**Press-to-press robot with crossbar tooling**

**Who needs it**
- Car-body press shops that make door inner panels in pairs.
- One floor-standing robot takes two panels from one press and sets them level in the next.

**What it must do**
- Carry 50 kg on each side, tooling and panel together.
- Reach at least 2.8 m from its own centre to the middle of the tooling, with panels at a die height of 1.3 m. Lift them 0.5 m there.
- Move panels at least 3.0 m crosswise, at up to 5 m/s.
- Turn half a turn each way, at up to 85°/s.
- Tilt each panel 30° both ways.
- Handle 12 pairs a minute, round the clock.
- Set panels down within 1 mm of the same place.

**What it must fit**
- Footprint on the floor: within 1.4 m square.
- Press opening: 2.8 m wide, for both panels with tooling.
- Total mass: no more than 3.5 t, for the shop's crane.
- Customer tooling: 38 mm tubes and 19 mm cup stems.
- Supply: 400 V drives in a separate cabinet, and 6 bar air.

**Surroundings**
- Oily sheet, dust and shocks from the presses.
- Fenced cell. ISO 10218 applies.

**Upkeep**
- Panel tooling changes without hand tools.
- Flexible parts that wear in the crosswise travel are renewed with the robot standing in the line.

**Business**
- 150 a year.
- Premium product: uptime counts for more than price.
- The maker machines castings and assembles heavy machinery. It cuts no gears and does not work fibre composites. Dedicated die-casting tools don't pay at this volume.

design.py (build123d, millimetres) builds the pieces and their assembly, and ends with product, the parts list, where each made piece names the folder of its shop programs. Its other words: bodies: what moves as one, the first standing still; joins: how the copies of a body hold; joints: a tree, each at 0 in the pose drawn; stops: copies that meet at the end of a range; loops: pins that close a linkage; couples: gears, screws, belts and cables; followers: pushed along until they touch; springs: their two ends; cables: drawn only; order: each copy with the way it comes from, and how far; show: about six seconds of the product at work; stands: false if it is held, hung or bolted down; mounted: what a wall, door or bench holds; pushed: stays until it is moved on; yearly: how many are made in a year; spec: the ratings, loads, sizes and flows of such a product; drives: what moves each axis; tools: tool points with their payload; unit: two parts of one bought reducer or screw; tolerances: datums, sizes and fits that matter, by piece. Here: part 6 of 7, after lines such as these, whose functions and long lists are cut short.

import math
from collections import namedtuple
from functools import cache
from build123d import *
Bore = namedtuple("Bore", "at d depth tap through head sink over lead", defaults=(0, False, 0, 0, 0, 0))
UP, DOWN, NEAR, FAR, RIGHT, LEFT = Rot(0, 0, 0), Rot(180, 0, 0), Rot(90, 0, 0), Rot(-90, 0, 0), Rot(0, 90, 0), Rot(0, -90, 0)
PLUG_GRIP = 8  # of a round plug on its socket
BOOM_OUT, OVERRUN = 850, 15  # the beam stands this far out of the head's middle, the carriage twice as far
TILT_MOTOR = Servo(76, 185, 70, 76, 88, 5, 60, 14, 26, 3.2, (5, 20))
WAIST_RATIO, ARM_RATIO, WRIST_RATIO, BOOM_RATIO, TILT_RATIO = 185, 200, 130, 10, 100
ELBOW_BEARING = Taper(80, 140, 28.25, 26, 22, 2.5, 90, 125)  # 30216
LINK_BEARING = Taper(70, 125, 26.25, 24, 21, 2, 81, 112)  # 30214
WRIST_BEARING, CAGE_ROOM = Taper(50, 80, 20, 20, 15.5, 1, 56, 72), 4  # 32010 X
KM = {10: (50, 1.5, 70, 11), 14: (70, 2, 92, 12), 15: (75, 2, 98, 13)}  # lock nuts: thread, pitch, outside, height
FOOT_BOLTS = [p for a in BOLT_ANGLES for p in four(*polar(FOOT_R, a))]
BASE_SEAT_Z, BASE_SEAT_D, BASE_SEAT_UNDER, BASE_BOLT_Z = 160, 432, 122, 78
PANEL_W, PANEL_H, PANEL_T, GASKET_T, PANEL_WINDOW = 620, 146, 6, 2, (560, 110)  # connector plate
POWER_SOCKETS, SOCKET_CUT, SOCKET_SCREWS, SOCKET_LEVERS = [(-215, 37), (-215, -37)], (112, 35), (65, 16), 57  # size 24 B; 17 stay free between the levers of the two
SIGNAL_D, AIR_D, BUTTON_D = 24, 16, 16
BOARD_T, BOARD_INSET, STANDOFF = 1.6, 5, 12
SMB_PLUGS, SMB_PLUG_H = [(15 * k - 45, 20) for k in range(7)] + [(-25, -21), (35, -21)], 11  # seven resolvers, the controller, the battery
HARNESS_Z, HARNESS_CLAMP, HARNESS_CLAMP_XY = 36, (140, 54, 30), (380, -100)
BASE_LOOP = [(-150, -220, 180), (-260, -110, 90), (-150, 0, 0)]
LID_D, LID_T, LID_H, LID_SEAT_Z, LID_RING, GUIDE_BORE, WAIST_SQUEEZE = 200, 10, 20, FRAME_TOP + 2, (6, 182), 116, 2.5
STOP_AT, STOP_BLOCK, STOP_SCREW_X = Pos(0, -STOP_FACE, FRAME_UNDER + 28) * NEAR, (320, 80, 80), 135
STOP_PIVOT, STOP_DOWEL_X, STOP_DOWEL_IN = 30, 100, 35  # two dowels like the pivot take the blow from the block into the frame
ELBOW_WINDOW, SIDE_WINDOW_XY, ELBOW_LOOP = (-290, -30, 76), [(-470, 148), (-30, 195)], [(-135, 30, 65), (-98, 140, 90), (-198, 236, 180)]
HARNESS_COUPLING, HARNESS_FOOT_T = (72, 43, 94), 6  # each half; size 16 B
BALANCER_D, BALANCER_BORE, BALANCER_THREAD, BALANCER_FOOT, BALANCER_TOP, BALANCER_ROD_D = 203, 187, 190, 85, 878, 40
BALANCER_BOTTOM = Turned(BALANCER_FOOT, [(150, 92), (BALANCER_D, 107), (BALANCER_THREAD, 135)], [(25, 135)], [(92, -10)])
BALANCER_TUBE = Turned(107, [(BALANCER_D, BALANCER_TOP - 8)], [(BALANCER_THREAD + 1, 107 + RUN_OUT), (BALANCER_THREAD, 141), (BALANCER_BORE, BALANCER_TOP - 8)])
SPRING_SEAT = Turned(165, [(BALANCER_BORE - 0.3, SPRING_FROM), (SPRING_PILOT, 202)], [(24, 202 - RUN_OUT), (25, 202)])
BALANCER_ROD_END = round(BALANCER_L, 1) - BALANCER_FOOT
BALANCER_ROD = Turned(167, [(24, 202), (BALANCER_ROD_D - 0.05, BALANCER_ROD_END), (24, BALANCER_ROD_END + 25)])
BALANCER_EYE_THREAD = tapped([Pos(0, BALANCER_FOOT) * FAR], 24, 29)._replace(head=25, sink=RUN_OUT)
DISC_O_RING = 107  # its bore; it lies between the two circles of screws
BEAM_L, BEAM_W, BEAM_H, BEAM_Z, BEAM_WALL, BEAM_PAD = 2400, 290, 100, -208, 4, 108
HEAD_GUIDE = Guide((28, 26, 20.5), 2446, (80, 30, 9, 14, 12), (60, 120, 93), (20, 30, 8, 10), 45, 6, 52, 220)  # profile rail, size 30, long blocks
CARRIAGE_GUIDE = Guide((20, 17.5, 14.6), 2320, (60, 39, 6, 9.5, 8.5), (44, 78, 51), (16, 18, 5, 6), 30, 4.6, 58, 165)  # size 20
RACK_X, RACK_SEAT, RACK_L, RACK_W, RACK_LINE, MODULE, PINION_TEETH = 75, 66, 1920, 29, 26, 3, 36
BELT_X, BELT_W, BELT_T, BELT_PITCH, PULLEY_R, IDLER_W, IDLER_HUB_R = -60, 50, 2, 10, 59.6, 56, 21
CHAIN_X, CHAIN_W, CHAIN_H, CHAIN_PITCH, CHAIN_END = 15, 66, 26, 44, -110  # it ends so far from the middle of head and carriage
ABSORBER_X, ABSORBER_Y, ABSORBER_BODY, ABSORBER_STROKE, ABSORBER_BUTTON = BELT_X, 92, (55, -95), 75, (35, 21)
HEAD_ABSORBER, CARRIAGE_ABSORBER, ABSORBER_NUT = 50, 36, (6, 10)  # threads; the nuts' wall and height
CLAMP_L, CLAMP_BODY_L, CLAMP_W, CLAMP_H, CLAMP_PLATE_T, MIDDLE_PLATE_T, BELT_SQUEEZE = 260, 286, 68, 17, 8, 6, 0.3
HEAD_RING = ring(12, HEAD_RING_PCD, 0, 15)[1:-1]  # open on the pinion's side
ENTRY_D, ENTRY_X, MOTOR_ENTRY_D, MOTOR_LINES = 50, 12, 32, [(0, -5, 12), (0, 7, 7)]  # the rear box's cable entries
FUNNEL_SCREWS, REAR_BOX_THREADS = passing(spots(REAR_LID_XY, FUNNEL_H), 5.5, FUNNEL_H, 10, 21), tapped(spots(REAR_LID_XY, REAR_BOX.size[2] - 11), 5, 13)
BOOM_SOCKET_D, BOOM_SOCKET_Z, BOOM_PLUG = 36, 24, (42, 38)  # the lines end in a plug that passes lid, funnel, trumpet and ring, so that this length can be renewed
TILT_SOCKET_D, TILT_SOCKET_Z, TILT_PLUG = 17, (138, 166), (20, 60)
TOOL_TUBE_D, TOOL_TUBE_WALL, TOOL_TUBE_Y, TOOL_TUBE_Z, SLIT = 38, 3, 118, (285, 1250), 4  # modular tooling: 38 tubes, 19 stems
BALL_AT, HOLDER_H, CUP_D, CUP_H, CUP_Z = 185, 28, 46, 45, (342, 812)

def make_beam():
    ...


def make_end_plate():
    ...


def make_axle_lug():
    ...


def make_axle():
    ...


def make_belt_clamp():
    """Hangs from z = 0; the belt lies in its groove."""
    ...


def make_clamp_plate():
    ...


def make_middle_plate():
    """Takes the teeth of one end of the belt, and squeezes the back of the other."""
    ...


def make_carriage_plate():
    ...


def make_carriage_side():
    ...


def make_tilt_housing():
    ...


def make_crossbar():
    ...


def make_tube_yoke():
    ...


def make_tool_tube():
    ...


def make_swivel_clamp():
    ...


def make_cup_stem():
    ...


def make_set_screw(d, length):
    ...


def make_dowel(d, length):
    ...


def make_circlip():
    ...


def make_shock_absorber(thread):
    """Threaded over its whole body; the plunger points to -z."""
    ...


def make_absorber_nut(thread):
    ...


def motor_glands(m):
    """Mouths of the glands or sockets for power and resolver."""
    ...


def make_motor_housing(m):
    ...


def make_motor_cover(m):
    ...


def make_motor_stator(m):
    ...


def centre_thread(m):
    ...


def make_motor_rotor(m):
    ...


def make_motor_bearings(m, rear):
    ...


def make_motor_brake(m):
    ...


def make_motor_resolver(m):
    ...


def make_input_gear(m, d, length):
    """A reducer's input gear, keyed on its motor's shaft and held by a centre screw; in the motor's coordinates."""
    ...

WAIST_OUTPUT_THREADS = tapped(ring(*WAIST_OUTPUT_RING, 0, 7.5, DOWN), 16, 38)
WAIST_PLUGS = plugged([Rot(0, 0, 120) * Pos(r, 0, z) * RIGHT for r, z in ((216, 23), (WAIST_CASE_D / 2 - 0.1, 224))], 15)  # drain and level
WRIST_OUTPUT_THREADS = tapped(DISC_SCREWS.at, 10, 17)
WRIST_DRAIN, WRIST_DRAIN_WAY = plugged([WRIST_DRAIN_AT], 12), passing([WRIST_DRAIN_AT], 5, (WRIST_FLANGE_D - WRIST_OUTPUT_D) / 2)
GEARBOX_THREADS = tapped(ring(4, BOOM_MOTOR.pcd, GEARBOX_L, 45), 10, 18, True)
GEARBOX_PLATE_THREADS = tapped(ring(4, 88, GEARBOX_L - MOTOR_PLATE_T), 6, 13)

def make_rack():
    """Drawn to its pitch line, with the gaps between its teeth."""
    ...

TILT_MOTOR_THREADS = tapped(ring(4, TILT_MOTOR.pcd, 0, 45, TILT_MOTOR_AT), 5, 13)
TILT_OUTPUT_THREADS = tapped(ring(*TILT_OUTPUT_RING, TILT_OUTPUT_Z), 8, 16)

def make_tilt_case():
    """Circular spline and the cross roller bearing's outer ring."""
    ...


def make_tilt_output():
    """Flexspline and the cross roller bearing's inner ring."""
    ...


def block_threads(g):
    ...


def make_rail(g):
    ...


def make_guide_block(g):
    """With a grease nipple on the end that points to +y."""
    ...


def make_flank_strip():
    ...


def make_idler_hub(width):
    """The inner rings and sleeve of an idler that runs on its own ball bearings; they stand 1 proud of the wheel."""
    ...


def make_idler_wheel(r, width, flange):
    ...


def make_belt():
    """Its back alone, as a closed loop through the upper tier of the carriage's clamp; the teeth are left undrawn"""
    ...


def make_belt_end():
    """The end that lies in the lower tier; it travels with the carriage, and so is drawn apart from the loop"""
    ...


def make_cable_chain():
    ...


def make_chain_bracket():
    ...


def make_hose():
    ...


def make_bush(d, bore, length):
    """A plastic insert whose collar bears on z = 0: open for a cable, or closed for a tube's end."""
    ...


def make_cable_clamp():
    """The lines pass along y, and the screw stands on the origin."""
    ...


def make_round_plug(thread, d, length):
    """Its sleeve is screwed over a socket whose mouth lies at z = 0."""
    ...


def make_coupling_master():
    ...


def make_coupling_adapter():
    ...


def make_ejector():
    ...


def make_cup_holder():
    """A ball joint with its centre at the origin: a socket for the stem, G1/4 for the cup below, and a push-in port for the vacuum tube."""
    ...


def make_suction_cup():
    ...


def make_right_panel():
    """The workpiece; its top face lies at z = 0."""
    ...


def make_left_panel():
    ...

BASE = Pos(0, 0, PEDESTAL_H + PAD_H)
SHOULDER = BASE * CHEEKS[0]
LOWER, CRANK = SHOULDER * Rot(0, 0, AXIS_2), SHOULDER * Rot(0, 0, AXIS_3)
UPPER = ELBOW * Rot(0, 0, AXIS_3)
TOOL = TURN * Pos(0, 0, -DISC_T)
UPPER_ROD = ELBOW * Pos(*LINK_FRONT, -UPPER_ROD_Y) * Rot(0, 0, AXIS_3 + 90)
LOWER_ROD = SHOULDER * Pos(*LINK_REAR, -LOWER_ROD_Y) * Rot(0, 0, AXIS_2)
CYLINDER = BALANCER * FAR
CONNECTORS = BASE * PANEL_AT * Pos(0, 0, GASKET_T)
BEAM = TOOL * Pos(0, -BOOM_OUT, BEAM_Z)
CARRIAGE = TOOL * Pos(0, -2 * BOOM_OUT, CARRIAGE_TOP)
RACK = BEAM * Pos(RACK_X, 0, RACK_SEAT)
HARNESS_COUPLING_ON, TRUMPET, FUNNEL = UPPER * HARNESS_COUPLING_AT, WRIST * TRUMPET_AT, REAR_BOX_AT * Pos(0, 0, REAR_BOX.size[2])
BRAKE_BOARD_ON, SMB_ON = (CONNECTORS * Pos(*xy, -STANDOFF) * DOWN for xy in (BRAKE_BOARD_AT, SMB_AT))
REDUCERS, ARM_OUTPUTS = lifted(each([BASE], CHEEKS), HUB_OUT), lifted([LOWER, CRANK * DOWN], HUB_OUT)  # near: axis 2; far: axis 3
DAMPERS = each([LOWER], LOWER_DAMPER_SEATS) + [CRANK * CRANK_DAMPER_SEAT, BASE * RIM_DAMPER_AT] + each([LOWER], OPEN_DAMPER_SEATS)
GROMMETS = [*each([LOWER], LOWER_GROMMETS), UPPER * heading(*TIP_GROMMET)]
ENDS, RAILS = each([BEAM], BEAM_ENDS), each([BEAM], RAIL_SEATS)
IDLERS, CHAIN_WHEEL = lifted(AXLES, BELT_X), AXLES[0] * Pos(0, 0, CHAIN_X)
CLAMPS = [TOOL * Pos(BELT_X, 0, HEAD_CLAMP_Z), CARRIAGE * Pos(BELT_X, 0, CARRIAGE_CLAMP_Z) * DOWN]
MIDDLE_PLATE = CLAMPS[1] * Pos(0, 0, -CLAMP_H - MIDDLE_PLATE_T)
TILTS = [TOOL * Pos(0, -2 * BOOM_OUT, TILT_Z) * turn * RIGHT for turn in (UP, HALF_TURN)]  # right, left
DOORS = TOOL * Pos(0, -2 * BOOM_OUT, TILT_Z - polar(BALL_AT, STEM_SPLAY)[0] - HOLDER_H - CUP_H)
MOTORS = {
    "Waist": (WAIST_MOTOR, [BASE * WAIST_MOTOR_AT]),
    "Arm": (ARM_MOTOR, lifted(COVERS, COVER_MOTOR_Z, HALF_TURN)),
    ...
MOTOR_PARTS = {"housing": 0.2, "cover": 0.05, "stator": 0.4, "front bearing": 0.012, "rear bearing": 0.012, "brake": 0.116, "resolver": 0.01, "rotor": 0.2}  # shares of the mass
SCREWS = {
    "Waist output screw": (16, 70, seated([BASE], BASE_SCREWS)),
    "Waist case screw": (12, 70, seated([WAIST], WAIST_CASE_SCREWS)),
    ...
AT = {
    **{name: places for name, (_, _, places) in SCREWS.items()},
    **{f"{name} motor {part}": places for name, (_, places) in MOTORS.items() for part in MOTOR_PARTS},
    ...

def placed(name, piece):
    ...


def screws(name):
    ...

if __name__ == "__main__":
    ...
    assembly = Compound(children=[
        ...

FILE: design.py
        TOOL * make_hose(),  # Hose-1
        BEAM * make_beam(),  # Beam-1
        BEAM * Pos(-BEAM_W / 2, 0, 16) * LEFT * make_flank_strip(),  # Flank strip-1
        *placed("Head rail", make_rail(HEAD_GUIDE)),  # Head rail
        *screws("Head rail screw"),  # Head rail screw
        *placed("Head block", make_guide_block(HEAD_GUIDE)),  # Head block
        *screws("Head block screw"),  # Head block screw
        *placed("Rail", make_rail(CARRIAGE_GUIDE)),  # Rail
        *screws("Rail screw"),  # Rail screw
        *placed("Guide block", make_guide_block(CARRIAGE_GUIDE)),  # Guide block
        *screws("Block screw"),  # Block screw
        RACK * make_rack(),  # Rack-1
        *screws("Rack screw"),  # Rack screw
        *placed("End plate", make_end_plate()),  # End plate
        *screws("End plate screw"),  # End plate screw
        *placed("Shock absorber", make_shock_absorber(HEAD_ABSORBER)),  # Shock absorber
        *placed("Absorber nut", make_absorber_nut(HEAD_ABSORBER)),  # Absorber nut
        *placed("Carriage absorber", make_shock_absorber(CARRIAGE_ABSORBER)),  # Carriage absorber
        *placed("Carriage absorber nut", make_absorber_nut(CARRIAGE_ABSORBER)),  # Carriage absorber nut
        *placed("Axle lug", make_axle_lug()),  # Axle lug
        *screws("Lug screw"),  # Lug screw
        *placed("Axle", make_axle()),  # Axle
        *placed("Circlip", make_circlip()),  # Circlip
        *screws("Draw screw"),  # Draw screw
        *placed("Belt idler hub", make_idler_hub(IDLER_W)),  # Belt idler hub
        *placed("Belt idler wheel", make_idler_wheel(PULLEY_R, IDLER_W, 4)),  # Belt idler wheel
        CHAIN_WHEEL * make_idler_hub(CHAIN_W + 2),  # Chain idler hub-1
        CHAIN_WHEEL * make_idler_wheel(BEAM_H / 2, CHAIN_W + 2, 0),  # Chain idler wheel-1
        BEAM * Pos(BELT_X, 0) * make_belt(),  # Belt-1
        *placed("Belt clamp", make_belt_clamp()),  # Belt clamp
        *placed("Clamp plate", make_clamp_plate()),  # Clamp plate
        *screws("Clamp plate screw"),  # Clamp plate screw
        CLAMPS[1] * Pos(0, 0, -CLAMP_H) * make_belt_end(),  # Belt end-1
        MIDDLE_PLATE * make_middle_plate(),  # Middle plate-1
        *screws("Middle plate screw"),  # Middle plate screw
        *screws("Belt clamp screw"),  # Belt clamp screw
        BEAM * Pos(CHAIN_X, 0) * make_cable_chain(),  # Cable chain-1
        *placed("Chain bracket", make_chain_bracket()),  # Chain bracket
        *screws("Chain bracket screw"),  # Chain bracket screw
        CARRIAGE * make_carriage_plate(),  # Carriage plate-1
        *placed("Cable clamp", make_cable_clamp()),  # Cable clamp
        *screws("Cable clamp screw"),  # Cable clamp screw
        *placed("Carriage dowel", make_dowel(8, 30)),  # Carriage dowel
        *placed("Carriage side", make_carriage_side()),  # Carriage side
        *screws("Carriage side screw"),  # Carriage side screw
        *placed("Tilt housing", make_tilt_housing()),  # Tilt housing
        *screws("Tilt housing screw"),  # Tilt housing screw
        *placed("Tilt reducer case", make_tilt_case()),  # Tilt reducer case
        *placed("Tilt reducer output", make_tilt_output()),  # Tilt reducer output
        *placed("Tilt input gear", make_input_gear(TILT_MOTOR, 79, 16)),  # Tilt input gear
        *screws("Tilt gear screw"),  # Tilt gear screw
        *screws("Tilt case screw"),  # Tilt case screw
        *placed("Tilt motor housing", make_motor_housing(TILT_MOTOR)),  # Tilt motor housing
        *placed("Tilt motor cover", make_motor_cover(TILT_MOTOR)),  # Tilt motor cover
        *placed("Tilt motor stator", make_motor_stator(TILT_MOTOR)),  # Tilt motor stator
        *placed("Tilt motor front bearing", make_motor_bearings(TILT_MOTOR, False)),  # Tilt motor front bearing
        *placed("Tilt motor rear bearing", make_motor_bearings(TILT_MOTOR, True)),  # Tilt motor rear bearing
        *placed("Tilt motor brake", make_motor_brake(TILT_MOTOR)),  # Tilt motor brake
        *placed("Tilt motor resolver", make_motor_resolver(TILT_MOTOR)),  # Tilt motor resolver
        *placed("Tilt motor rotor", make_motor_rotor(TILT_MOTOR)),  # Tilt motor rotor
        *screws("Tilt motor screw"),  # Tilt motor screw
        *placed("Tilt motor plug", make_round_plug(TILT_SOCKET_D, *TILT_PLUG)),  # Tilt motor plug
        *placed("Coupling master", make_coupling_master()),  # Coupling master
        *screws("Coupling screw"),  # Coupling screw
        *placed("Coupling adapter", make_coupling_adapter()),  # Coupling adapter
        *screws("Adapter screw"),  # Adapter screw
        *placed("Crossbar", make_crossbar()),  # Crossbar
        *placed("Tube yoke", make_tube_yoke()),  # Tube yoke
        *screws("Yoke screw"),  # Yoke screw
        *screws("Yoke pinch screw"),  # Yoke pinch screw
        *placed("Tool tube", make_tool_tube()),  # Tool tube
        *placed("Tube plug", make_bush(TOOL_TUBE_D - 2 * TOOL_TUBE_WALL, 0, 12)),  # Tube plug
        *placed("Swivel clamp", make_swivel_clamp()),  # Swivel clamp
        *screws("Swivel pinch screw"),  # Swivel pinch screw
        *placed("Cup stem", make_cup_stem()),  # Cup stem
        *placed("Stem set screw", make_set_screw(5, 6)),  # Stem set screw
        *placed("Cup holder", make_cup_holder()),  # Cup holder
        *placed("Holder pin", make_dowel(4, 26)),  # Holder pin
        *placed("Suction cup", make_suction_cup()),  # Suction cup
        *placed("Ejector", make_ejector()),  # Ejector
        *screws("Ejector screw"),  # Ejector screw
        DOORS * make_right_panel(),  # Right door panel-1
        DOORS * make_left_panel(),  # Left door panel-1
    ])


# ================================================================ the product
X, Y, Z = Vector(1, 0, 0), Vector(0, 1, 0), Vector(0, 0, 1)
WHITE, BROWN_GREY, DARK, BLACK = "white paint", "#4a443f paint", "#4d4f54 paint", "black paint"
IRON, STEEL, ALLOY, FREE, ALU, EXTRUDED = "ductile iron", "mild steel S235", "alloy steel 42CrMo4", "steel C45", "aluminium 6061-T6", "aluminium 6063-T6"


def xyz(vector):
    return [round(v, 4) for v in vector]


def point(place, x=0, y=0, z=0):
    return xyz((place * Pos(x, y, z)).position)


def pointing(place):
    return place.z_axis.direction


def every(*names):
    return [f"{name}-{k + 1}" for name in names for k in range(len(AT.get(name, [UP])))]


def share(k, *names, of=2):
    """The k-th share of each piece's copies."""
    return [copy for name in names for copy in every(name)[k * len(AT[name]) // of:(k + 1) * len(AT[name]) // of]]


def numbered(numbers, *names):
    return [f"{name}-{n}" for name in names for n in numbers]


def male(d, pitch, z0, z1):
    return [{"male": True, "d": d, "pitch": pitch, "from": [0, 0, z0], "to": [0, 0, z1]}]


def female(d, pitch, z0, z1):
    return [{**male(d, pitch, z0, z1)[0], "male": False}]


def threads(holes):
    return [{"male": False, "d": holes.d, "pitch": holes.tap, "from": point(place), "to": point(place, z=-holes.depth)} for place in holes.at]


def studs(pattern):
    return [{**thread, "male": True} for thread in threads(pattern)]


def bored(holes, position):
    """H7 holes whose axes lie in a zone of this diameter."""
    return {"features": [{"at": point(place, z=-holes.depth / 2), "d": holes.d, "size": "H7", "position": position} for place in holes.at]}


def made(material, finish, **more):
    return {"material": material, "finish": finish, **more}


def bought(name, material, finish, grams, **more):
    return {"bought": name, "material": material, "finish": finish, "grams": grams, **more}


def unit(name, finish, parts, material="steel"):
    """The parts of one bought unit: their grams, and their tapped holes if they have any."""
    return {part: bought(name, material, finish, grams, **({"threads": [thread for pattern in holes for thread in threads(pattern)]} if holes else {})) for part, (grams, *holes) in parts.items()}


def servo(name, rating, finish):
    looks = {"housing": ("aluminium", finish), "cover": ("aluminium", finish), "stator": ("electrical steel and copper", "copper")}
    m = MOTORS[name][0]
    more = {"rotor": {"threads": threads(centre_thread(m))}}
    if m is TILT_MOTOR:
        more["cover"] = {"threads": studs(Bore(motor_glands(m), TILT_SOCKET_D, PLUG_GRIP + 2, 1))}
    return {f"{name} motor {part}": bought(f"AC servo motor 400 V {rating}, with 24 V brake and resolver", *looks.get(part, ("steel", "steel")), round(1000 * m.kg * mass), **more.get(part, {}))
            for part, mass in MOTOR_PARTS.items()}


def taper(name, number, b, grams):
    return unit(f"taper roller bearing {number}, {b.bore} x {b.outside} x {b.width}", "ground steel", {f"{name} cup": (round(grams / 3),), f"{name} cone": (round(2 * grams / 3),)}, "bearing steel 100Cr6")


def seal(size, grams):
    return bought(f"rotary shaft seal {size}, type A, NBR", "rubber NBR", "black rubber", grams)


def lock_nut(size, grams):
    d, pitch, _, height = KM[size]
    return bought(f"lock nut KM{size}, M{d}x{pitch}", "steel", "zinc steel", grams, threads=female(d, pitch, 0, height))


def absorber(d, joules, kilonewtons, grams):
    return bought(f"hydraulic safety shock absorber M{d}x1.5, stroke {ABSORBER_STROKE}, {joules} J, metered for {kilonewtons} kN at 2.5 m/s", "steel", "blackened steel", grams, threads=male(d, 1.5, *ABSORBER_BODY))


def ring_nut(d, grams):
    return bought(f"ring nut M{d}x1.5", "steel", "blackened steel", grams, threads=female(d, 1.5, 0, ABSORBER_NUT[1]))


MADE = {
    "Floor flange": made(STEEL, BROWN_GREY), "Pedestal shell": made(STEEL, BROWN_GREY), "Pedestal top": made(STEEL, BROWN_GREY), "Pedestal pad": made(STEEL, BROWN_GREY),
    "Guide sleeve": made(FREE, "blackened steel"), "Base": made(IRON, WHITE), "Connector gasket": made("rubber NBR", "black rubber"),
    "Connector plate": made(STEEL, WHITE), "Brake board": made("FR4", "green plastic"), "Cable guide": made(FREE, "blackened steel"), "Frame": made(IRON, WHITE),
    "Stop block": made(FREE, WHITE), "Stop pin": made("structural steel S355", WHITE), "Gear cover": made(IRON, WHITE), "Lower arm": made(IRON, WHITE), "Crank": made(IRON, WHITE),
    "Counterweight": made("cast iron", WHITE), "Parallel rod": made(IRON, WHITE), "Fork pin": made(ALLOY, WHITE), "Fork sleeve": made(FREE, "blackened steel"),
    "Upper arm": made(IRON, WHITE), "Elbow shaft": made(ALLOY, WHITE), "Elbow sleeve": made(FREE, WHITE),
    "Cable plate": made(STEEL, "#55504b paint"), "Socket bracket": made(STEEL, "#55504b paint"), "Link": made(IRON, WHITE), "Link cap": made(FREE, WHITE),
    "Rod pin": made(ALLOY, "zinc steel"), "Rod eye": made("cast steel", WHITE), "Upper rod tube": made(STEEL, WHITE), "Lower rod tube": made(STEEL, WHITE),
    "Eye spacer": made(FREE, WHITE), "Balancer eye": made(FREE, WHITE, threads=threads(BALANCER_EYE_THREAD)),
    "Balancer bottom": made(STEEL, WHITE, threads=male(BALANCER_THREAD, 3, BALANCER_TUBE.start, BALANCER_BOTTOM.outside[-1][1])),
    "Balancer tube": made(STEEL, WHITE, threads=female(BALANCER_THREAD, 3, BALANCER_TUBE.inside[0][1], BALANCER_TUBE.inside[1][1])), "Balancer cap": made(STEEL, WHITE),

    "Balancer rod": made(ALLOY, "chrome", threads=male(24, 3, BALANCER_ROD.start, BALANCER_ROD.outside[0][1]) + male(24, 3, BALANCER_ROD_END, BALANCER_ROD.outside[-1][1])),
    "Spring seat": made("cast iron", "cast iron", threads=female(24, 3, SPRING_SEAT.start, SPRING_SEAT.inside[0][1])),
    "Outer spring": made("spring steel", "blackened steel"), "Inner spring": made("spring steel", "blackened steel"),
    "Wrist housing": made(IRON, WHITE), "Wrist shaft": made(ALLOY, "blackened steel"), "Wrist cap": made(FREE, WHITE), "Turning disc": made(FREE, WHITE),
    "Head": made("aluminium A356", DARK), "Beam": made(EXTRUDED, DARK), "End plate": made(ALU, DARK), "Axle lug": made(ALU, DARK), "Axle": made(FREE, "blackened steel"),
    "Belt clamp": made(ALU, "aluminium"), "Clamp plate": made(STEEL, "zinc steel"), "Carriage plate": made("aluminium A356", DARK), "Carriage side": made(ALU, DARK),
    "Tilt housing": made(ALU, DARK), "Crossbar": made(EXTRUDED, DARK), "Tube yoke": made(ALU, DARK), "Tool tube": made(EXTRUDED, DARK),
    "Swivel clamp": made(ALU, "aluminium"), "Cup stem": made(EXTRUDED, "aluminium"),
    "Bottom cover": made(STEEL, WHITE), "Bottom gasket": made("rubber NBR", "black rubber"), "Elbow spacer": made(FREE, "blackened steel"), "Spring guide": made(STEEL, "steel"), "Boom adapter": made(FREE, DARK),
    "Middle plate": made(STEEL, "zinc steel"), "Waist lid": made(FREE, WHITE), "Lid gasket": made("rubber NBR", "black rubber"),
    "Cable trumpet": made("PA12", "white plastic"), "Wear ring": made("PA12", "white plastic"), "Cable funnel": made("PA12", "#4d4f54 plastic"),
}
REAR_BOX_NAME = "junction box 160 x 116 x 70 with hybrid socket, terminals and air manifold"
BOUGHT = {
    **{name: {"bought": f"ISO4762 M{d}x{length}", "finish": "zinc steel"} for name, (d, length, _) in SCREWS.items()},
    "Base washer": {"bought": "ISO7089 M24"}, "Base bolt": {"bought": "ISO4017 M24x110"}, "Balancer bolt": {"bought": "ISO4017 M24x75"},
    "Earth washer": {"bought": "ISO7089 M5"}, "Trumpet washer": {"bought": "ISO7089 M8"},
    "Pin set screw": {"bought": "ISO4026 M8x16"}, "Pivot set screw": {"bought": "ISO4026 M6x16"}, "Stem set screw": {"bought": "ISO4026 M5x6"}, "Holder pin": {"bought": "ISO2338 4x26"},
    "Mesh set screw": {"bought": "ISO4026 M8x10"},
    **{name: bought("taper screw plug DIN906 M10x1, steel, hexagon socket 5", "steel", "zinc steel", 3.9, threads=male(10, 1, 0, -8)) for name in ("Oil plug", "Deck plug")},
    **{name: bought(f"hardened dowel pin {STOP_PIVOT} m6 x {STOP_BLOCK[2]}, steel, ISO 8734", "hardened steel", "ground steel", 440) for name in ("Stop pivot", "Stop dowel")},
    "Counterweight dowel": {"bought": "ISO2338 8x40"}, "Head dowel": {"bought": "ISO2338 10x30"}, "Adapter dowel": {"bought": "ISO2338 10x30"}, "Carriage dowel": {"bought": "ISO2338 8x30"},
    "Circlip": bought("shaft circlip DIN 471 30 x 1.5, groove 28.6 x 1.6", "spring steel", "blackened spring steel", 3.2, flexible=True),
    "Waist lower O-ring": {"bought": "ORING 281x3"}, "Waist upper O-ring": {"bought": "ORING 541x3"}, "Arm reducer O-ring": {"bought": "ORING 335x3"},
    "Cover O-ring": {"bought": "ORING 394x2.5"}, "Wrist reducer O-ring": {"bought": "ORING 185x3"}, "Disc O-ring": {"bought": f"ORING {DISC_O_RING}x3"},
    "Motor O-ring": {"bought": "ORING 135x3"}, "Wrist motor O-ring": {"bought": "ORING 115x3"},
    **servo("Waist", "4.7 kW, 30 N m, 75 N m peak", WHITE), **servo("Arm", "6.3 kW, 40 N m, 100 N m peak", WHITE), **servo("Wrist", "2.2 kW, 14 N m, 34 N m peak", WHITE),
    **servo("Boom", "6.3 kW, 20 N m, 60 N m peak", BLACK), **servo("Tilt", "0.55 kW, 1.8 N m, 4.4 N m peak", BLACK),
    **unit(f"hollow cycloidal reducer {WAIST_RATIO}:1, 4900 N m, with main bearings", WHITE,
           {"Waist reducer case": (85000, WAIST_PLUGS), "Waist reducer output": (140000, WAIST_OUTPUT_THREADS), "Waist input gear": (800,)}),
    **unit(f"cycloidal reducer {ARM_RATIO}:1, 7000 N m, with main bearings", "steel", {"Arm reducer case": (30000,), "Arm reducer output": (62000,), "Arm input gear": (800,)}),
    **unit(f"cycloidal reducer {WRIST_RATIO}:1, 1600 N m, sealed component set", WHITE,
           {"Wrist reducer case": (4000, WRIST_DRAIN), "Wrist reducer output": (12200, WRIST_OUTPUT_THREADS), "Wrist input gear": (250,)}),
    **unit(f"planetary gearbox {BOOM_RATIO}:1, 200 N m, 600 N m peak", BLACK, {"Boom gearbox case": (6200, GEARBOX_PLATE_THREADS), "Boom gearbox output": (3300,), "Boom input gear": (250,)}),
    "Motor plate": bought("motor adapter plate, pilot 110, four M10 on 165", "aluminium", BLACK, 780, threads=threads(GEARBOX_THREADS)),
    **unit(f"strain wave reducer unit 32, {TILT_RATIO}:1, 137 N m, with cross roller bearing", DARK,
           {"Tilt reducer case": (1900, TILT_MOTOR_THREADS), "Tilt reducer output": (1100, TILT_OUTPUT_THREADS), "Tilt input gear": (400,)}),
    **unit(f"rack and pinion set, module {MODULE}, {PINION_TEETH} teeth, {RACK_L} long, hardened and ground", "blackened steel", {"Rack": (10400,), "Pinion": (1800,)}),
    **unit(f"profile rail 30, {HEAD_GUIDE.length} long, with two long carriages of 47.3 kN and grease nipples", "ground steel",
           {"Head rail": (10900,), "Head block": (1160, block_threads(HEAD_GUIDE))}, "bearing steel"),
    **unit(f"profile rail 20, {CARRIAGE_GUIDE.length} long, with two carriages of 17.8 kN and grease nipples", "ground steel",
           {"Rail": (5100,), "Guide block": (300, block_threads(CARRIAGE_GUIDE))}, "bearing steel"),
    **unit("flanged belt idler AT10, 38 teeth, for a 50 belt, bore 30, on two ball bearings", "aluminium", {"Belt idler hub": (330,), "Belt idler wheel": (1400,)}),
    **unit(f"guide roller 100 x {CHAIN_W}, bore 30, on two ball bearings", "dark grey plastic", {"Chain idler hub": (420,), "Chain idler wheel": (560,)}),
    **taper("Elbow", 30216, ELBOW_BEARING, 1600), **taper("Link", 30214, LINK_BEARING, 1260), **taper("Wrist", "32010 X", WRIST_BEARING, 370),
    **unit("spherical roller bearing 22210, 50 x 90 x 23", "ground steel", {"Eye outer ring": (220,), "Eye inner ring": (390,)}, "bearing steel 100Cr6"),
    **unit("bolted crossed roller bearing 150 x 240 x 40, static 200 kN, dynamic 125 kN, sealed, with a flush grease nipple", WHITE,
           {"Disc bearing outer ring": (4100,), "Disc bearing inner ring": (3300,)}, "bearing steel 100Cr6"),
    **unit("sealed ball bearing 6020-2RS, 100 x 150 x 24", "ground steel", {"Crank bearing outer ring": (500,), "Crank bearing inner ring": (750,)}, "bearing steel 100Cr6"),
    "Waist seal": seal("130 x 160 x 12", 110), "Arm reducer seal": seal("290 x 320 x 12", 300), "Elbow seal": seal("100 x 140 x 12", 120), "Link seal": seal("90 x 125 x 12", 95),
    "Wrist seal": seal("56 x 72 x 8", 20), "Fork seal": seal("62 x 90 x 10", 50), "Eye seal": seal("60 x 90 x 8", 45),
    "Elbow inner seal": seal("90 x 125 x 10", 80), "Fork lip seal": seal("62 x 80 x 10", 32), "Eye lip seal": seal("60 x 72 x 8", 18),
    "Elbow shim": bought("shim ring 80 x 90 x 1, steel", "steel", "steel", 10), "Wrist shim": bought("shim ring 72 x 80 x 1, steel", "steel", "steel", 7.4),
    "Wrist spacer": bought("ground spacer ring 50 x 56 x 4, steel", "steel", "steel", 15), "Disc shim": bought("shim ring 150 x 170 x 1, steel", "steel", "steel", 39),
    "Fork nut": lock_nut(10, 140), "Eye nut": lock_nut(10, 140), "Link nut": lock_nut(14, 240), "Elbow nut": lock_nut(15, 290), "Wrist nut": lock_nut(10, 140),
    "Balancer bush": bought("wrapped composite bush 40 x 44 x 30", "steel, bronze and PTFE", "bronze", 55),
    "Damper": bought("polyurethane stop buffer 110 x 40 x 50 with a moulded-in steel foot", "TPU", "light grey plastic", 470),
    "Fold buffer": bought("polyurethane stop buffer 44 x 20, M8 stud", "TPU", "light grey plastic", 55, threads=male(8, 1.25, 0, -18)),
    "Shock absorber": absorber(HEAD_ABSORBER, 2500, 31, 2000), "Carriage absorber": absorber(CARRIAGE_ABSORBER, 1000, 11.7, 1100),
    "Absorber nut": ring_nut(HEAD_ABSORBER, 80), "Carriage absorber nut": ring_nut(CARRIAGE_ABSORBER, 58),
    "Belt": bought(f"timing belt AT10, {BELT_W} wide, steel cords for 8.5 kN, open, 5100 long", "TPU", "black rubber", 1500, flexible=True),
    "Belt end": bought(f"timing belt AT10, {BELT_W} wide: the last {CLAMP_L} of the same length", "TPU", "black rubber", 80, flexible=True),
    "Chain bracket": bought(f"end bracket with strain relief for cable chain {CHAIN_W} x {CHAIN_H}", "zinc", "zinc steel", 130),
    "Grommet": bought("split cable grommet 70 with strain relief, for six lines", "rubber NBR", "black rubber", 65),
    "Tip grommet": bought("split cable grommet 40 with strain relief, for two lines", "rubber NBR", "black rubber", 28),
    "Waist grommet": bought("split sealing grommet 116 with strain relief, for twelve lines", "rubber NBR", "black rubber", 240),
    "Harness clamp": bought("split cable clamp block 140 x 54 x 30, rubber lined, for twelve lines", "PA6-GF30", "black plastic", 240),
    **unit("keyed modular coupling 16 B with latches and strain reliefs, 500 V 60 A, signals and air", "grey paint", {"Harness socket": (460,), "Harness plug": (400,)}, "aluminium"),
    "Boom plug": bought("keyed hybrid plug M36, 630 V 45 A, signals and air", "aluminium", "nickel", 110, threads=female(BOOM_SOCKET_D, 1.5, 0, -PLUG_GRIP)),
    "Eye cap": bought("protective cap for a 70 nut", "LDPE", "white plastic", 16),
    "Flank strip": bought("ribbed rubbing strip 56 x 5, self-adhesive, 2080 long", "PVC", "#6d7078 plastic", 590),
    **unit("spring retractor for robot dress packs, 780 x 176 x 48, takes up 1100 of line", WHITE, {"Retractor case": (1600,), "Retractor lid": (2000,)}, "aluminium"),
    "Guide ring": bought("flared dress pack guide ring 44, radius 50, on a stud M12", "PA6 and steel", "white plastic", 220, threads=male(12, 1.75, 0, -18)),
    "Cable clamp": bought("cable clamp 20 for a screw M5", "PA6", "black plastic", 4), "Way bush": bought("cable bushing for a 46 hole", "PA6", "black plastic", 6),
    "Cable chain": bought(f"cable chain {CHAIN_W} x {CHAIN_H}, radius 63", "PA6-GF30", "#d0d3d6 plastic", 1900),
    "Hose": bought("cable conduit 50 with two push-in fittings", "PA12", "#2b2622 plastic", 350),
    **unit("junction box 200 x 140 x 86", DARK, {"Front box": (850,), "Front box lid": (350,)}, "aluminium"),
    **unit(REAR_BOX_NAME, DARK, {"Rear box": (620, REAR_BOX_THREADS), "Rear box lid": (240,)}, "aluminium"),
    "Terminal block": bought(REAR_BOX_NAME, "PA6 and copper", "grey plastic", 260, threads=studs(Bore([Pos(ENTRY_X, 0, BOOM_SOCKET_Z)], BOOM_SOCKET_D, PLUG_GRIP + 2, 1.5))),
    "Cable entry": bought("round cable entry plate 50 with strain relief, for three lines", "PA6", "black plastic", 12),
    "Motor cable entry": bought("round cable entry plate 32 with strain relief, for two cables", "PA6", "black plastic", 6),
    "Earth lug": bought("bare ring terminal 6 mm2, M5", "copper, tinned", "tin", 2.2),
    "Cable bush": bought("cable bushing for a 30 hole", "PA6", "black plastic", 3), "Tube plug": bought("ribbed insert for 38 x 3 tube", "LDPE", "#4d4f54 plastic", 5),
    **unit("automatic tool coupling 128, locked by spring, freed by 6 bar through its 24 V valve; passes air and signals", DARK, {"Coupling master": (1100,), "Coupling adapter": (750,)}, "aluminium"),
    "Ejector": bought("vacuum ejector 6 bar with suction valve and blow-off valve, 24 V 2 W each, non-return valve and vacuum switch", "aluminium", "black plastic", 260),
    "Cup holder": bought("ball-joint cup holder G1/4 for 19 stems, with a push-in port for 6 tube", "PA6-GF30", "black plastic", 45, threads=female(13.16, 1.337, -HOLDER_H, 11 - HOLDER_H)),
    "Suction cup": bought("bellows suction cup 46, G1/4, with an anti-slip tread for oiled sheet", "rubber NBR", "#1f2fc0 plastic", 30, threads=male(13.16, 1.337, 0, 9)),
    "Power socket": bought("heavy-duty motor socket 24 B with two locking levers, six modules, 500 V 60 A and earth", "aluminium", "grey paint", 340),
    "Tilt motor plug": bought("keyed circular plug M17 with a long coupling sleeve, 630 V 14 A, coded for power or resolver", "zinc", "nickel", 65, threads=female(TILT_SOCKET_D, 1, 0, -PLUG_GRIP)),
    "Signal socket": bought("circular socket M24, 19 poles", "brass", "nickel", 60, threads=male(SIGNAL_D, 1, 0, -16)),
    "Signal socket nut": bought("hex lock nut M24x1", "brass", "nickel", 8, threads=female(SIGNAL_D, 1, 0, 4)),
    "Air inlet": bought("bulkhead push-in fitting M16x1 for 12 hose", "brass", "nickel", 40, threads=male(AIR_D, 1, 0, -20)),
    "Brake button": bought("panel push button 16 mm, momentary, 3 A", "stainless steel 304", "stainless steel", 16, threads=male(BUTTON_D, 1, 0, -15)),
    "Panel nut": bought("hex lock nut M16x1", "brass", "nickel", 5, threads=female(BUTTON_D, 1, 0, 4)),
    "Standoff": bought("male-female hexagon standoff M3 x 12 + 6", "brass", "nickel", 2.5, threads=male(3, 0.5, 0, -6) + female(3, 0.5, STANDOFF, STANDOFF - 8)),
    "Measuring board": bought("serial measurement board for seven resolvers, 24 V 5 W", "FR4", "green plastic", 90),
    "Battery": bought("lithium battery pack 7.2 V with protection and thermistor", "ABS", "black plastic", 130),
    "Right door panel": bought("pressed door inner panel, right", "steel DC01", "bright steel", 4300, prop=True),
    "Left door panel": bought("pressed door inner panel, left", "steel DC01", "bright steel", 4300, prop=True),
}


def motor(name, *left_out):
    return [f"{name} motor {part}" for part in MOTOR_PARTS if part not in left_out]


def stator(name):
    """The pieces that stand still with a motor's housing."""
    return [*motor(name, "rotor"), f"{name} motor screw"]


def rotor(name, n=1):
    return numbered([n], f"{name} motor rotor", f"{name} input gear", f"{name} gear screw")


def pins(*numbers):
    return numbered(numbers, "Rod pin", "Pin set screw")


def dampers(*numbers):
    return [copy for n in numbers for copy in share(n - 1, "Damper", "Damper screw", of=len(DAMPERS))]


def on_pin(*numbers):
    """What is fast on the pins of the rods and the balancer."""
    return numbered(numbers, "Eye inner ring", "Eye spacer", "Eye nut", "Eye cap")


def in_eye(*numbers):
    return numbered(numbers, "Eye outer ring", "Eye seal", "Eye lip seal")


FORK_PARTS, PLUGS = ("Fork pin", "Fork pin screw", "Fork sleeve", "Fork nut"), every("Oil plug")
CLAMP_PARTS = ("Belt clamp", "Clamp plate", "Belt clamp screw", "Chain bracket", "Chain bracket screw", "Way bush")
TOOL_PARTS = ("Tilt reducer output", "Coupling master", "Coupling screw", "Coupling adapter", "Adapter screw", "Crossbar", "Tube yoke", "Yoke screw", "Yoke pinch screw", "Tool tube", "Tube plug",
              "Swivel clamp", "Swivel pinch screw", "Cup stem", "Stem set screw", "Cup holder", "Holder pin", "Suction cup", "Ejector", "Ejector screw")
BODIES = {
    "stand": every("Floor flange"),
    "frame": every("Frame", "Waist reducer case", "Waist upper O-ring", "Waist case screw", "Waist seal", *stator("Waist"), "Stop block", "Stop pivot", "Pivot set screw", "Stop dowel", "Stop block screw",
                   "Arm reducer case", "Arm reducer seal", "Arm reducer O-ring", "Arm case screw", "Cover O-ring", "Gear cover", "Gear cover screw", "Motor O-ring", *stator("Arm"),
                   "Lid gasket", "Waist lid", "Waist lid screw", "Waist grommet")
    + PLUGS[:9] + pins(3, 5) + on_pin(3, 5) + dampers(4),
    "stop pin": every("Stop pin"),
    "lower arm": every("Lower arm", "Fold buffer", "Crank bearing outer ring", "Elbow cup", "Elbow seal", "Elbow inner seal", "Grommet") + share(0, "Arm reducer output", "Arm output screw") + dampers(1, 2, 5, 6),
    "crank": every("Crank", "Crank bearing inner ring", "Counterweight", "Counterweight dowel", "Counterweight screw") + share(1, "Arm reducer output", "Arm output screw")
    + share(0, *FORK_PARTS) + dampers(3) + ["Eye inner ring-7"],
    "parallel rod": every("Parallel rod", "Fork seal", "Fork lip seal") + numbered((7, 8), "Eye outer ring"),
    "upper arm": every("Upper arm", "Elbow cone", "Elbow shim", "Elbow spacer", "Elbow shaft", "Elbow sleeve", "Elbow nut", "Cable plate", "Cable plate screw", "Socket bracket", "Bracket screw", "Link cone",
                       "Link nut", "Wrist shaft", "Wrist cone", "Wrist spacer", "Wrist nut", "Tip grommet", "Retractor case", "Retractor lid", "Retractor screw", "Harness socket", "Harness plug", "Harness socket screw")
    + share(1, *FORK_PARTS) + ["Eye inner ring-8", "Cable bush-1"] + on_pin(6) + numbered((3, 4, 5), "Signal socket", "Signal socket nut"),
    "link": every("Link", "Link seal", "Link cup", "Link cap", "Link cap screw") + pins(1, 4) + on_pin(1, 4),
    "upper rod": every("Upper rod tube") + share(0, "Rod eye") + in_eye(1, 2),
    "lower rod": every("Lower rod tube") + share(1, "Rod eye") + in_eye(3, 4),
    "balancer": every("Balancer tube", "Balancer bottom", "Balancer bolt", "Balancer cap", "Spring guide", "Balancer bush", "Outer spring", "Inner spring") + ["Balancer eye-1"] + in_eye(5),
    "balancer rod": every("Balancer rod", "Spring seat") + ["Balancer eye-2"] + in_eye(6),
    "wrist": every("Wrist housing", "Wrist seal", "Wrist cup", "Wrist shim", "Wrist cap", "Wrist cap screw", "Wrist reducer case", "Wrist reducer O-ring", "Disc bearing outer ring", "Wrist case screw", *stator("Wrist"))
    + every("Wrist motor O-ring", "Guide ring", "Cable trumpet", "Trumpet washer", "Trumpet screw", "Wear ring") + PLUGS[9:] + pins(2) + on_pin(2),
    "head": every("Wrist reducer output", "Disc bearing inner ring", "Disc shim", "Disc O-ring", "Turning disc", "Disc screw", "Head dowel", "Boom adapter", "Flange screw", "Adapter dowel", "Head", "Head screw", "Boom gearbox case", "Gearbox screw",
                  "Motor plate", "Motor plate screw", *stator("Boom"), "Front box", "Front box lid", "Rear box", "Terminal block", "Rear box lid", "Cable entry", "Motor cable entry", "Box screw", "Hose",
                  "Head block", "Head block screw", "Mesh set screw", "Clamp plate screw", "Boom plug", "Cable funnel", "Funnel screw") + share(0, *CLAMP_PARTS),
    "pinion": every("Pinion", "Boom gearbox output"),
    "beam": every("Beam", "Head rail", "Head rail screw", "Rail", "Rail screw", "Rack", "Rack screw", "End plate", "End plate screw", "Shock absorber", "Absorber nut", "Axle lug", "Lug screw", "Axle", "Circlip",
                  "Carriage absorber", "Carriage absorber nut", "Draw screw", "Belt idler hub", "Chain idler hub", "Belt", "Cable chain", "Flank strip"),
    "tip idler": ["Belt idler wheel-1"], "tail idler": ["Belt idler wheel-2"], "chain idler": ["Chain idler wheel-1"],
    "carriage": every("Carriage plate", "Guide block", "Block screw", "Cable clamp", "Cable clamp screw", "Carriage dowel", "Carriage side", "Carriage side screw", "Tilt housing", "Tilt housing screw",
                      "Tilt reducer case", "Tilt case screw", *stator("Tilt"), "Tilt motor plug", "Belt end", "Middle plate", "Middle plate screw") + share(1, *CLAMP_PARTS),
    "right crossbar": share(0, *TOOL_PARTS) + ["Right door panel-1"],
    "left crossbar": share(1, *TOOL_PARTS) + ["Left door panel-1"],
}
# Driven axes: motor, its copy, the body that carries it, the reducer's output, ratio; rated and peak torque, speed.
AXES = {
    "waist": ("Waist", 1, "frame", "Waist reducer output", WAIST_RATIO, 4880, 12200, 85),
    "shoulder": ("Arm", 1, "frame", "Arm reducer output", ARM_RATIO, 7000, 17500, 85),
    "crank": ("Arm", 2, "frame", "Arm reducer output", ARM_RATIO, 7000, 17500, 85),
    "wrist turn": ("Wrist", 1, "wrist", "Wrist reducer output", WRIST_RATIO, 1600, 3880, 160),
    "boom": ("Boom", 1, "head", "Boom gearbox output", BOOM_RATIO, 3300, 10000, 2500),
    "right tilt": ("Tilt", 1, "carriage", "Tilt reducer output", TILT_RATIO, 137, 333, 120),
    "left tilt": ("Tilt", 2, "carriage", "Tilt reducer output", TILT_RATIO, 137, 333, 120),
}
STROKE = [-OVERRUN, 2 * BOOM_OUT + OVERRUN]


def hinge(name, on, moves, place, **more):
    return {"name": name, "type": "hinge", "on": on, "moves": moves, "at": point(place), "axis": xyz(pointing(place)), **more}


def slide(name, on, moves, place, **more):
    return {**hinge(name, on, moves, place, **more), "type": "slide"}


def loop(first, second, place):
    return {"between": [first, second], "at": point(place), "axis": xyz(-Y)}


def joined(how, first, second):
    """Each of the first copies with its share of the second."""
    return [[copy, second[k * len(second) // len(first)], how] for k, copy in enumerate(first)]


# ---------------------------------------------------------------- order of assembly
def put(copies, way=None, travel=100):
    return {"put": copies} if way is None else {"put": copies, "from": xyz(way), "travel": travel}


def group(name, way, travel, *steps):
    """Built aside, then put in as one."""
    return [{"group": name, "steps": list(steps)}, put([f"@{name}"], way, travel)]


def fit(copies, travel=150, sign=1):
    """Each copy comes in along its own axis; those that share a direction go in one step."""
    steps = {}
    for copy in copies:
        name, n = copy.rsplit("-", 1)
        steps.setdefault(tuple(xyz(pointing(AT[name][int(n) - 1]) * sign)), []).append(copy)
    return [put(names, way, travel) for way, names in steps.items()]


def fit_motor(name, k=0):
    """The input gear is screwed to the motor's shaft first, and goes into mesh with it."""
    of, out = len(MOTORS[name][1]), pointing(MOTORS[name][1][k])
    return [*group(f"{name.lower()} motor {k + 1}", out, 180, put(share(k, *motor(name), of=of)), put(share(k, f"{name} input gear", of=of), -out), *fit(share(k, f"{name} gear screw", of=of), 80)),
            *fit(share(k, f"{name} motor screw", of=of), 350)]


def fit_dampers(*numbers):
    return [step for n in numbers for step in fit(dampers(n)[:1], 40) + fit(dampers(n)[1:], 80)]


def fit_eyes(*numbers):
    """The seal on the lip's side, the bearing and the outer seal go in from one side."""
    lips, seals = every("Eye lip seal", "Fork lip seal"), every("Eye seal", "Fork seal")
    return [step for n in numbers for step in fit([lips[n - 1]], 100, -1) + fit(numbered([n], "Eye outer ring", "Eye inner ring"), 80) + fit([seals[n - 1]], 80)]


def lock_eyes(*numbers):
    return [step for name in ("Eye spacer", "Eye nut", "Eye cap") for step in fit(numbered(numbers, name), 50)]


def levelling_rod(name, k, place):
    first, second = share(k, "Rod eye")
    return group(f"{name.lower()} rod", Y, 120, put([first]), put([f"{name} rod tube-1"], pointing(place * FAR)), put([second], pointing(place * FAR)), *fit_eyes(2 * k + 1, 2 * k + 2))


def arm_drive(k):
    out = pointing(REDUCERS[k])
    return [*group(f"arm gearbox {k + 1}", out, 220, put(share(k, "Arm reducer case", "Arm reducer output")), put(share(k, "Arm reducer seal"), -out, 60),
                   put(share(k, "Arm reducer O-ring"), -out, 120)),
            *fit(share(k, "Arm case screw")), *fit(share(k, "Arm output screw"), 220), *fit(share(k, "Cover O-ring")), *fit(share(k, "Gear cover")),
            *fit(share(k, "Gear cover screw")), *fit(PLUGS[3 * k:3 * k + 3]), *fit([f"Motor O-ring-{k + 2}"]), *fit_motor("Arm", k)]


def beam_end(k):
    out, clips, nuts = pointing(ENDS[k]), every("Circlip")[4 * k:], share(k, "Absorber nut", "Carriage absorber nut")
    roller = [put(clips[3:4], X, 200), put(every("Chain idler hub", "Chain idler wheel"), X, 200), put(clips[2:3], X, 200)] * (k == 0)
    lugs = [put([lug], way, 60) for lug, way in zip(share(k, "Axle lug"), (-X, X))]
    return [*group(f"beam end {k + 1}", out, 220, put(share(k, "Axle")), put(clips[:1], -X, 120), put(share(k, "Belt idler hub", "Belt idler wheel"), -X, 120), put(clips[1:2], -X, 60), *roller, *lugs,
                   put(share(k, "End plate"), out, 40), *fit(share(k, "Lug screw"), 60), *fit(share(k, "Draw screw"), 130), *fit(share(k, "Shock absorber", "Carriage absorber"), 260), *fit(nuts, 220)),
            *fit(share(k, "End plate screw"), 80)]


def tilt_module(k):
    """The wave generator comes in its reducer; its screw is reached through the hollow output."""
    out = pointing(TILTS[k])
    gearing = group(f"tilt drive {k + 1}", out, 280, put(share(k, "Tilt reducer case", "Tilt reducer output", "Tilt input gear")), *fit(share(k, *motor("Tilt"))), *fit(share(k, "Tilt motor screw"), 350),
                    *fit(share(k, "Tilt gear screw"), 80))
    return [*group(f"tilt module {k + 1}", out, 100, put(share(k, "Carriage side")), *fit(share(k, "Tilt housing")), *fit(share(k, "Tilt housing screw")), *gearing, *fit(share(k, "Tilt case screw")),
                   *fit(share(k, "Tilt motor plug"), 60), *fit(share(k, "Coupling master")), *fit(share(k, "Coupling screw"))), *fit(share(k, "Carriage side screw"), 400)]


def crossbar_tool(k):
    out, (inner, outer), swivels = pointing(TILTS[k]), share(k, "Tube yoke"), share(k, "Swivel clamp")
    arms = [{"put": [tube], "from": xyz(out), "travel": 1000} for tube in share(k, "Tool tube")]
    return group(f"crossbar tool {k + 1}", out, 300, put(share(k, "Crossbar")), put([inner], -out), put(share(k, "Coupling adapter"), -out), *fit(share(k, "Adapter screw")), *arms,
                 put(swivels[::2], -out), put(swivels[1::2], out, 500), put([outer], out, 260), *fit(share(k, "Yoke screw"), 260), *fit(share(k, "Yoke pinch screw")),
                 *fit(share(k, "Swivel pinch screw"), 60), *fit(share(k, "Tube plug"), 30), *fit(share(k, "Ejector")), *fit(share(k, "Ejector screw")), *fit(share(k, "Cup stem"), 60), *fit(share(k, "Stem set screw"), 20),
                 *(put([holder], pointing(stem), 60) for holder, stem in zip(share(k, "Cup holder"), AT["Cup stem"][4 * k:])), *fit(share(k, "Holder pin"), 30), *fit(share(k, "Suction cup"), 40, -1))


ALONG_BALANCER, EARTH_PARTS = pointing(CYLINDER), ("Earth lug", "Earth washer", "Earth screw")
ORDER = [
    put(every("Floor flange")), put(every("Pedestal shell"), Z), put(every("Pedestal top"), Z), put(every("Pedestal pad"), Z), put(every("Guide sleeve"), Z),
    *group("base and frame", Z, 150, put(every("Base")),
           *group("frame", Z, 200, put(every("Frame")),
                  *group("waist gearbox", -Z, 200, put(every("Waist reducer case", "Waist reducer output")), put(every("Waist upper O-ring"), Z), *fit(PLUGS[7:9], 30),
                         put(every("Waist lower O-ring"), -Z), put(every("Cable guide"), -Z, 340)),
                  *fit(every("Waist case screw"), 250), put(every("Waist seal"), Z, 60),
                  put(every("Lid gasket"), Z, 30), put(every("Waist lid"), Z, 30), *fit(every("Waist lid screw"), 40), put(every("Waist grommet"), Z, 30)),
           *fit(every("Deck plug"), 20), put(every("Harness clamp"), -Z), *fit(every("Harness clamp screw")),
           *fit(every("Waist output screw"), 220), put(every("Bottom gasket"), -Z, 30), put(every("Bottom cover"), -Z, 30), *fit(every("Bottom cover screw"), 30)),
    *({"put": [copy], "path": [[0, 0, 130], [0, math.copysign(400, y), 0]]} for name in ("Base washer", "Base bolt") for copy, (_, y) in zip(every(name), FOOT_BOLTS)),
    *fit(every("Stop dowel"), 60), *fit_dampers(4),
    *group("stop", -Y, 120, put(every("Stop block")), put(every("Stop pin"), -Z), put(every("Stop pivot"), -Y), *fit(every("Pivot set screw"), 40)), *fit(every("Stop block screw")),
    *group("lower arm and crank", Z, 700, put(every("Lower arm")), *fit(every("Fold buffer", "Grommet"), 40), put(every("Crank"), Y, 400),
           put(every("Crank bearing outer ring", "Crank bearing inner ring"), -Y), *fit_dampers(1, 2, 3, 5, 6)),
    *arm_drive(0), *arm_drive(1), *fit(["Oil plug-7", "Motor O-ring-1"], 30), *fit_motor("Waist"),
    *group("upper arm", pointing(LOWER * FAR), 400, put(every("Upper arm")), *fit(every("Tip grommet"), 30), put(every("Harness socket", "Harness plug"), Y, 160), *fit(every("Harness socket screw"), 160)),
    *fit(every("Elbow inner seal"), 120, -1), *fit(every("Elbow spacer")), *fit(every("Elbow shim")),
    *fit(share(0, "Elbow cup", "Elbow cone")), *fit(share(1, "Elbow cup", "Elbow cone")), *fit(every("Elbow seal")),
    put(every("Elbow shaft"), Y, 560), put(every("Elbow sleeve"), -Y, 220), put(every("Elbow nut"), -Y, 120),
    put(every("Retractor case"), Y), *fit(every("Retractor screw")), put(every("Retractor lid"), Y),
    *group("parallel rod", Vector(0.42, 0, 0.91).normalized(), 600, put(every("Parallel rod")), *fit_eyes(7, 8)),
    *fit(every("Fork pin"), 220), *fit(every("Fork pin screw"), 60), *fit(every("Fork sleeve"), 120, -1), *fit(every("Fork nut"), 60),
    put(every("Wrist housing"), -X, 300), *fit(every("Wrist shaft"), 180), *fit(every("Wrist seal"), 100, -1), *fit(share(0, "Wrist shim"), 100),
    *(step for n, sign in ((1, 1), (2, 1), (3, -1), (4, -1)) for step in fit(numbered([n], "Wrist cup", "Wrist cone"), 100, sign)),
    *fit(every("Wrist spacer")), *fit(every("Wrist nut")), *fit(share(1, "Wrist shim")), *fit(every("Wrist cap")), *fit(every("Wrist cap screw")), *fit(pins(2, 3, 5), 80), *fit(every("Guide ring"), 40),
    put(every("Cable trumpet"), Y), *fit(every("Trumpet washer"), 40), *fit(every("Trumpet screw"), 40),
    *levelling_rod("Upper", 0, UPPER_ROD),
    *group("link", Y, 150, put(every("Link")), *fit(pins(1, 4), 80), put(share(0, "Link cup", "Link cone"), -Y), put(every("Link seal"), -Y)),
    put(share(1, "Link cup", "Link cone"), Y), put(every("Link nut"), Y), put(every("Link cap"), Y), *fit(every("Link cap screw")),
    *levelling_rod("Lower", 1, LOWER_ROD), *lock_eyes(1, 2, 3, 4),
    *group("wrist gearbox", -Z, 150, put(every("Disc bearing outer ring", "Disc bearing inner ring")), put(every("Wrist reducer case", "Wrist reducer output"), Z), put(every("Wrist reducer O-ring"), Z, 60)),
    *fit(every("Wrist case screw")), put(every("Wear ring"), -Z), put(every("Disc shim", "Disc O-ring"), -Z), put(every("Turning disc"), -Z), *fit(every("Disc screw")),
    *fit(PLUGS[9:], 30), put(every("Wrist motor O-ring"), Z, 30), *fit_motor("Wrist"),
    *fit(every("Counterweight dowel")), put(every("Counterweight"), pointing(CRANK * RIGHT), 150), *fit(every("Counterweight screw"), 400),
    put(every("Cable plate"), -Y, 300), *fit(every("Cable plate screw")), put(["Cable bush-1"], -Y, 30),
    *group("user sockets", -Y, 100, put(every("Socket bracket")), *fit(numbered((3, 4, 5), "Signal socket"), 60), *fit(numbered((3, 4, 5), "Signal socket nut"), 60)), *fit(every("Bracket screw")),
    *group("balancer", -Y, 200, put(every("Balancer cap")), put(every("Spring guide"), -ALONG_BALANCER), put(every("Balancer tube"), -ALONG_BALANCER, 400), put(every("Balancer bush"), ALONG_BALANCER),
           put(every("Outer spring"), -ALONG_BALANCER, 800), put(every("Inner spring"), -ALONG_BALANCER, 800),
           *group("piston", -ALONG_BALANCER, 850, put(every("Balancer rod")), put(every("Spring seat"), -ALONG_BALANCER)), put(["Balancer eye-2"], ALONG_BALANCER),
           *group("balancer foot", -ALONG_BALANCER, 100, put(every("Balancer bottom")), put(["Balancer eye-1"], -ALONG_BALANCER), put(every("Balancer bolt"), ALONG_BALANCER)), *fit_eyes(5, 6)),
    *lock_eyes(5, 6), *({"put": [f"{name}-2"], "path": [[25, 0, 0], [0, 50, -30], [160, 0, 0]]} for name in EARTH_PARTS), put(every("Connector gasket"), X, 120),
    *group("connectors", X, 160, put(every("Connector plate")), *fit(every("Power socket")), *fit(every("Socket screw")), *fit(numbered((1, 2), "Signal socket") + every("Air inlet", "Brake button")),
           *fit(numbered((1, 2), "Signal socket nut") + every("Panel nut")), *fit(every("Standoff")), put(every("Brake board", "Measuring board", "Battery"), -X), *fit(every("Board screw", "Battery screw")),
           *(step for name in EARTH_PARTS for step in fit([f"{name}-1"], 30))),
    *fit(every("Connector plate screw")),
    put(every("Head dowel"), -Z), put(every("Boom adapter"), -Z), *fit(every("Flange screw"), 60),
    *group("boom", -Z, 100, put(every("Beam")), put(every("Flank strip"), -X), put(every("Rack"), Z), *fit(every("Rack screw"), 80), *fit(every("Head rail", "Rail")), *fit(every("Head rail screw", "Rail screw")),
           *(put(numbered(pair, name), way, 700) for name, way, pairs in (("Head block", Y, ((1, 3), (2, 4))), ("Guide block", -Y, ((2, 4), (1, 3)))) for pair in pairs), *beam_end(0), *beam_end(1),
           *fit(every("Clamp plate")), {"put": every("Belt"), "in_place": "wound"}, put(every("Middle plate"), -Z), put(every("Belt end"), -Z), *fit(every("Belt clamp")),
           *fit(every("Clamp plate screw", "Middle plate screw"), 60), {"put": every("Cable chain"), "in_place": "wound"},
           *group("head", Z, 150, put(every("Head")), *fit(every("Adapter dowel"), 40), *fit(["Chain bracket-1"], 40), *fit(share(0, "Chain bracket screw"), 40)),
           *fit(every("Head block screw") + share(0, "Belt clamp screw"), 120),
           *group("boom gearing", X, 200, put(every("Boom gearbox case", "Boom gearbox output")), put(every("Pinion"), -X)),
           put(every("Mesh set screw"), Z, 30), *fit(every("Gearbox screw")), put(every("Motor plate"), X), *fit(every("Motor plate screw")), *fit_motor("Boom"),
           *group("front box", Z, 120, put(every("Front box")), *fit(["Way bush-1"], 30)), put(every("Rear box", "Terminal block"), Z), *fit(every("Box screw"), 180), put(every("Motor cable entry"), X, 30),
           put(every("Hose"), -X, 120), put(every("Boom plug"), Z), put(every("Front box lid", "Rear box lid"), Z), put(every("Cable entry"), Z, 30), put(every("Cable funnel"), Z), *fit(every("Funnel screw")),
           *group("carriage", -Z, 100, put(every("Carriage plate")), *fit(every("Carriage dowel") + ["Chain bracket-2", "Way bush-2"], 40), *fit(share(1, "Chain bracket screw"), 40),
                  *fit(every("Cable clamp"), 30), *fit(every("Cable clamp screw"), 30)),
           *fit(every("Block screw") + share(1, "Belt clamp screw"), 80), *tilt_module(0), *tilt_module(1)),
    # Axis 6 is turned, so that each of the head's screws comes round to the driver at the wrist's open front.
    *({"put": [copy], "path": [[0, 0, 50], [math.copysign(250, place.position.X), 0, 0]]} for copy, place in zip(every("Head screw"), HEAD_RING)),
    *crossbar_tool(0), *crossbar_tool(1), put(every("Right door panel", "Left door panel"), -Z, 300),
]

# ---------------------------------------------------------------- cables
def via(body, frame, at, way):
    return [body, point(frame, *at), xyz((Vector(point(frame, *way)) - frame.position).normalized())]


def leaving(body, place):
    return [via(body, place, (0, 0, 0), Z)]


def entering(body, place):
    return [via(body, place, (0, 0, 0), -Z)]


def lane(body, frame, course, across=0, aside=0):
    """Follows a course of (x, y, heading) in a frame's plane, so far behind that plane and so far to the left."""
    return [step for x, y, heading in course for step in leaving(body, frame * Pos(x, y) * Rot(0, 0, heading) * RIGHT * Pos(across, aside))]


def cable(d, finish, *runs):
    return {"d": d, "finish": finish, "through": [step for run in runs for step in run]}


def gland(name, n, k):
    m, places = MOTORS[name]
    return places[n] * motor_glands(m)[k]


def behind_plate(x, y, depth):
    return CONNECTORS * Pos(x, y, PANEL_T - depth) * DOWN


def pole(socket, x, y=0):
    """Behind the power socket of the arm (0) or the boom (1)."""
    return behind_plate(POWER_SOCKETS[socket][0] + x, POWER_SOCKETS[socket][1] + y, 18)


def smb_plug(k):
    return SMB_ON * Pos(*SMB_PLUGS[k], BOARD_T + SMB_PLUG_H)


def on_the_floor(course, *offset):
    return [step for x, y, heading in course for step in through("stand", BASE * Pos(x, y, HARNESS_Z) * Rot(0, 0, heading) * NEAR * RIGHT, *offset)]

def up_the_waist(start, across, aside):
    """From a plug through the clamp, round the loop in the base, and up the cable guide to the frame's grommet."""
    (x, y), side, half, plug = HARNESS_CLAMP_XY, BASE * NEAR, HARNESS_CLAMP[2] / 2, start.position
    crossing = [via("stand", BASE, (600 - plug.Y / 3, 70, 70 + aside), (-0.2, -1, -0.15))] * (plug.Y > 0)
    return (leaving("stand", start) + crossing + on_the_floor([(x + 45, y, 180), (x - half, y, 180), *BASE_LOOP], across, aside)
            + lane("stand", side, [(0, BASE_SEAT_Z - 20, 90)], across, aside) + lane("frame", side, [(0, LID_SEAT_Z + z, 90) for z in (0, LID_H + 8)], across, aside))


def through(body, place, *offset):
    return leaving(body, place * Pos(*offset))


def coupling_mouth(way, *offset):
    """Where a line meets the coupling's socket (-1) or plug (1)."""
    return through("upper arm", HARNESS_COUPLING_ON * Pos(way * HARNESS_COUPLING[0], 0) * RIGHT, *offset)


def to_the_coupling(*offset):
    """In a slack bow round the shoulder, up the lower arm, and in a loop over the elbow."""
    return (lane("frame", SHOULDER, [(225, -240, 180), (-30, -285, 180)], *offset) + through("lower arm", GROMMETS[0], *offset) + lane("lower arm", LOWER, [(-85, 700, 85)], *offset)
            + through("lower arm", GROMMETS[1], *offset) + lane("upper arm", UPPER, ELBOW_LOOP, *offset) + coupling_mouth(-1, *offset))


def along_the_arm(across, aside, shift=0):
    return coupling_mouth(1, across, aside) + lane("upper arm", UPPER, [(-700, 120, 190)], across + shift, aside)
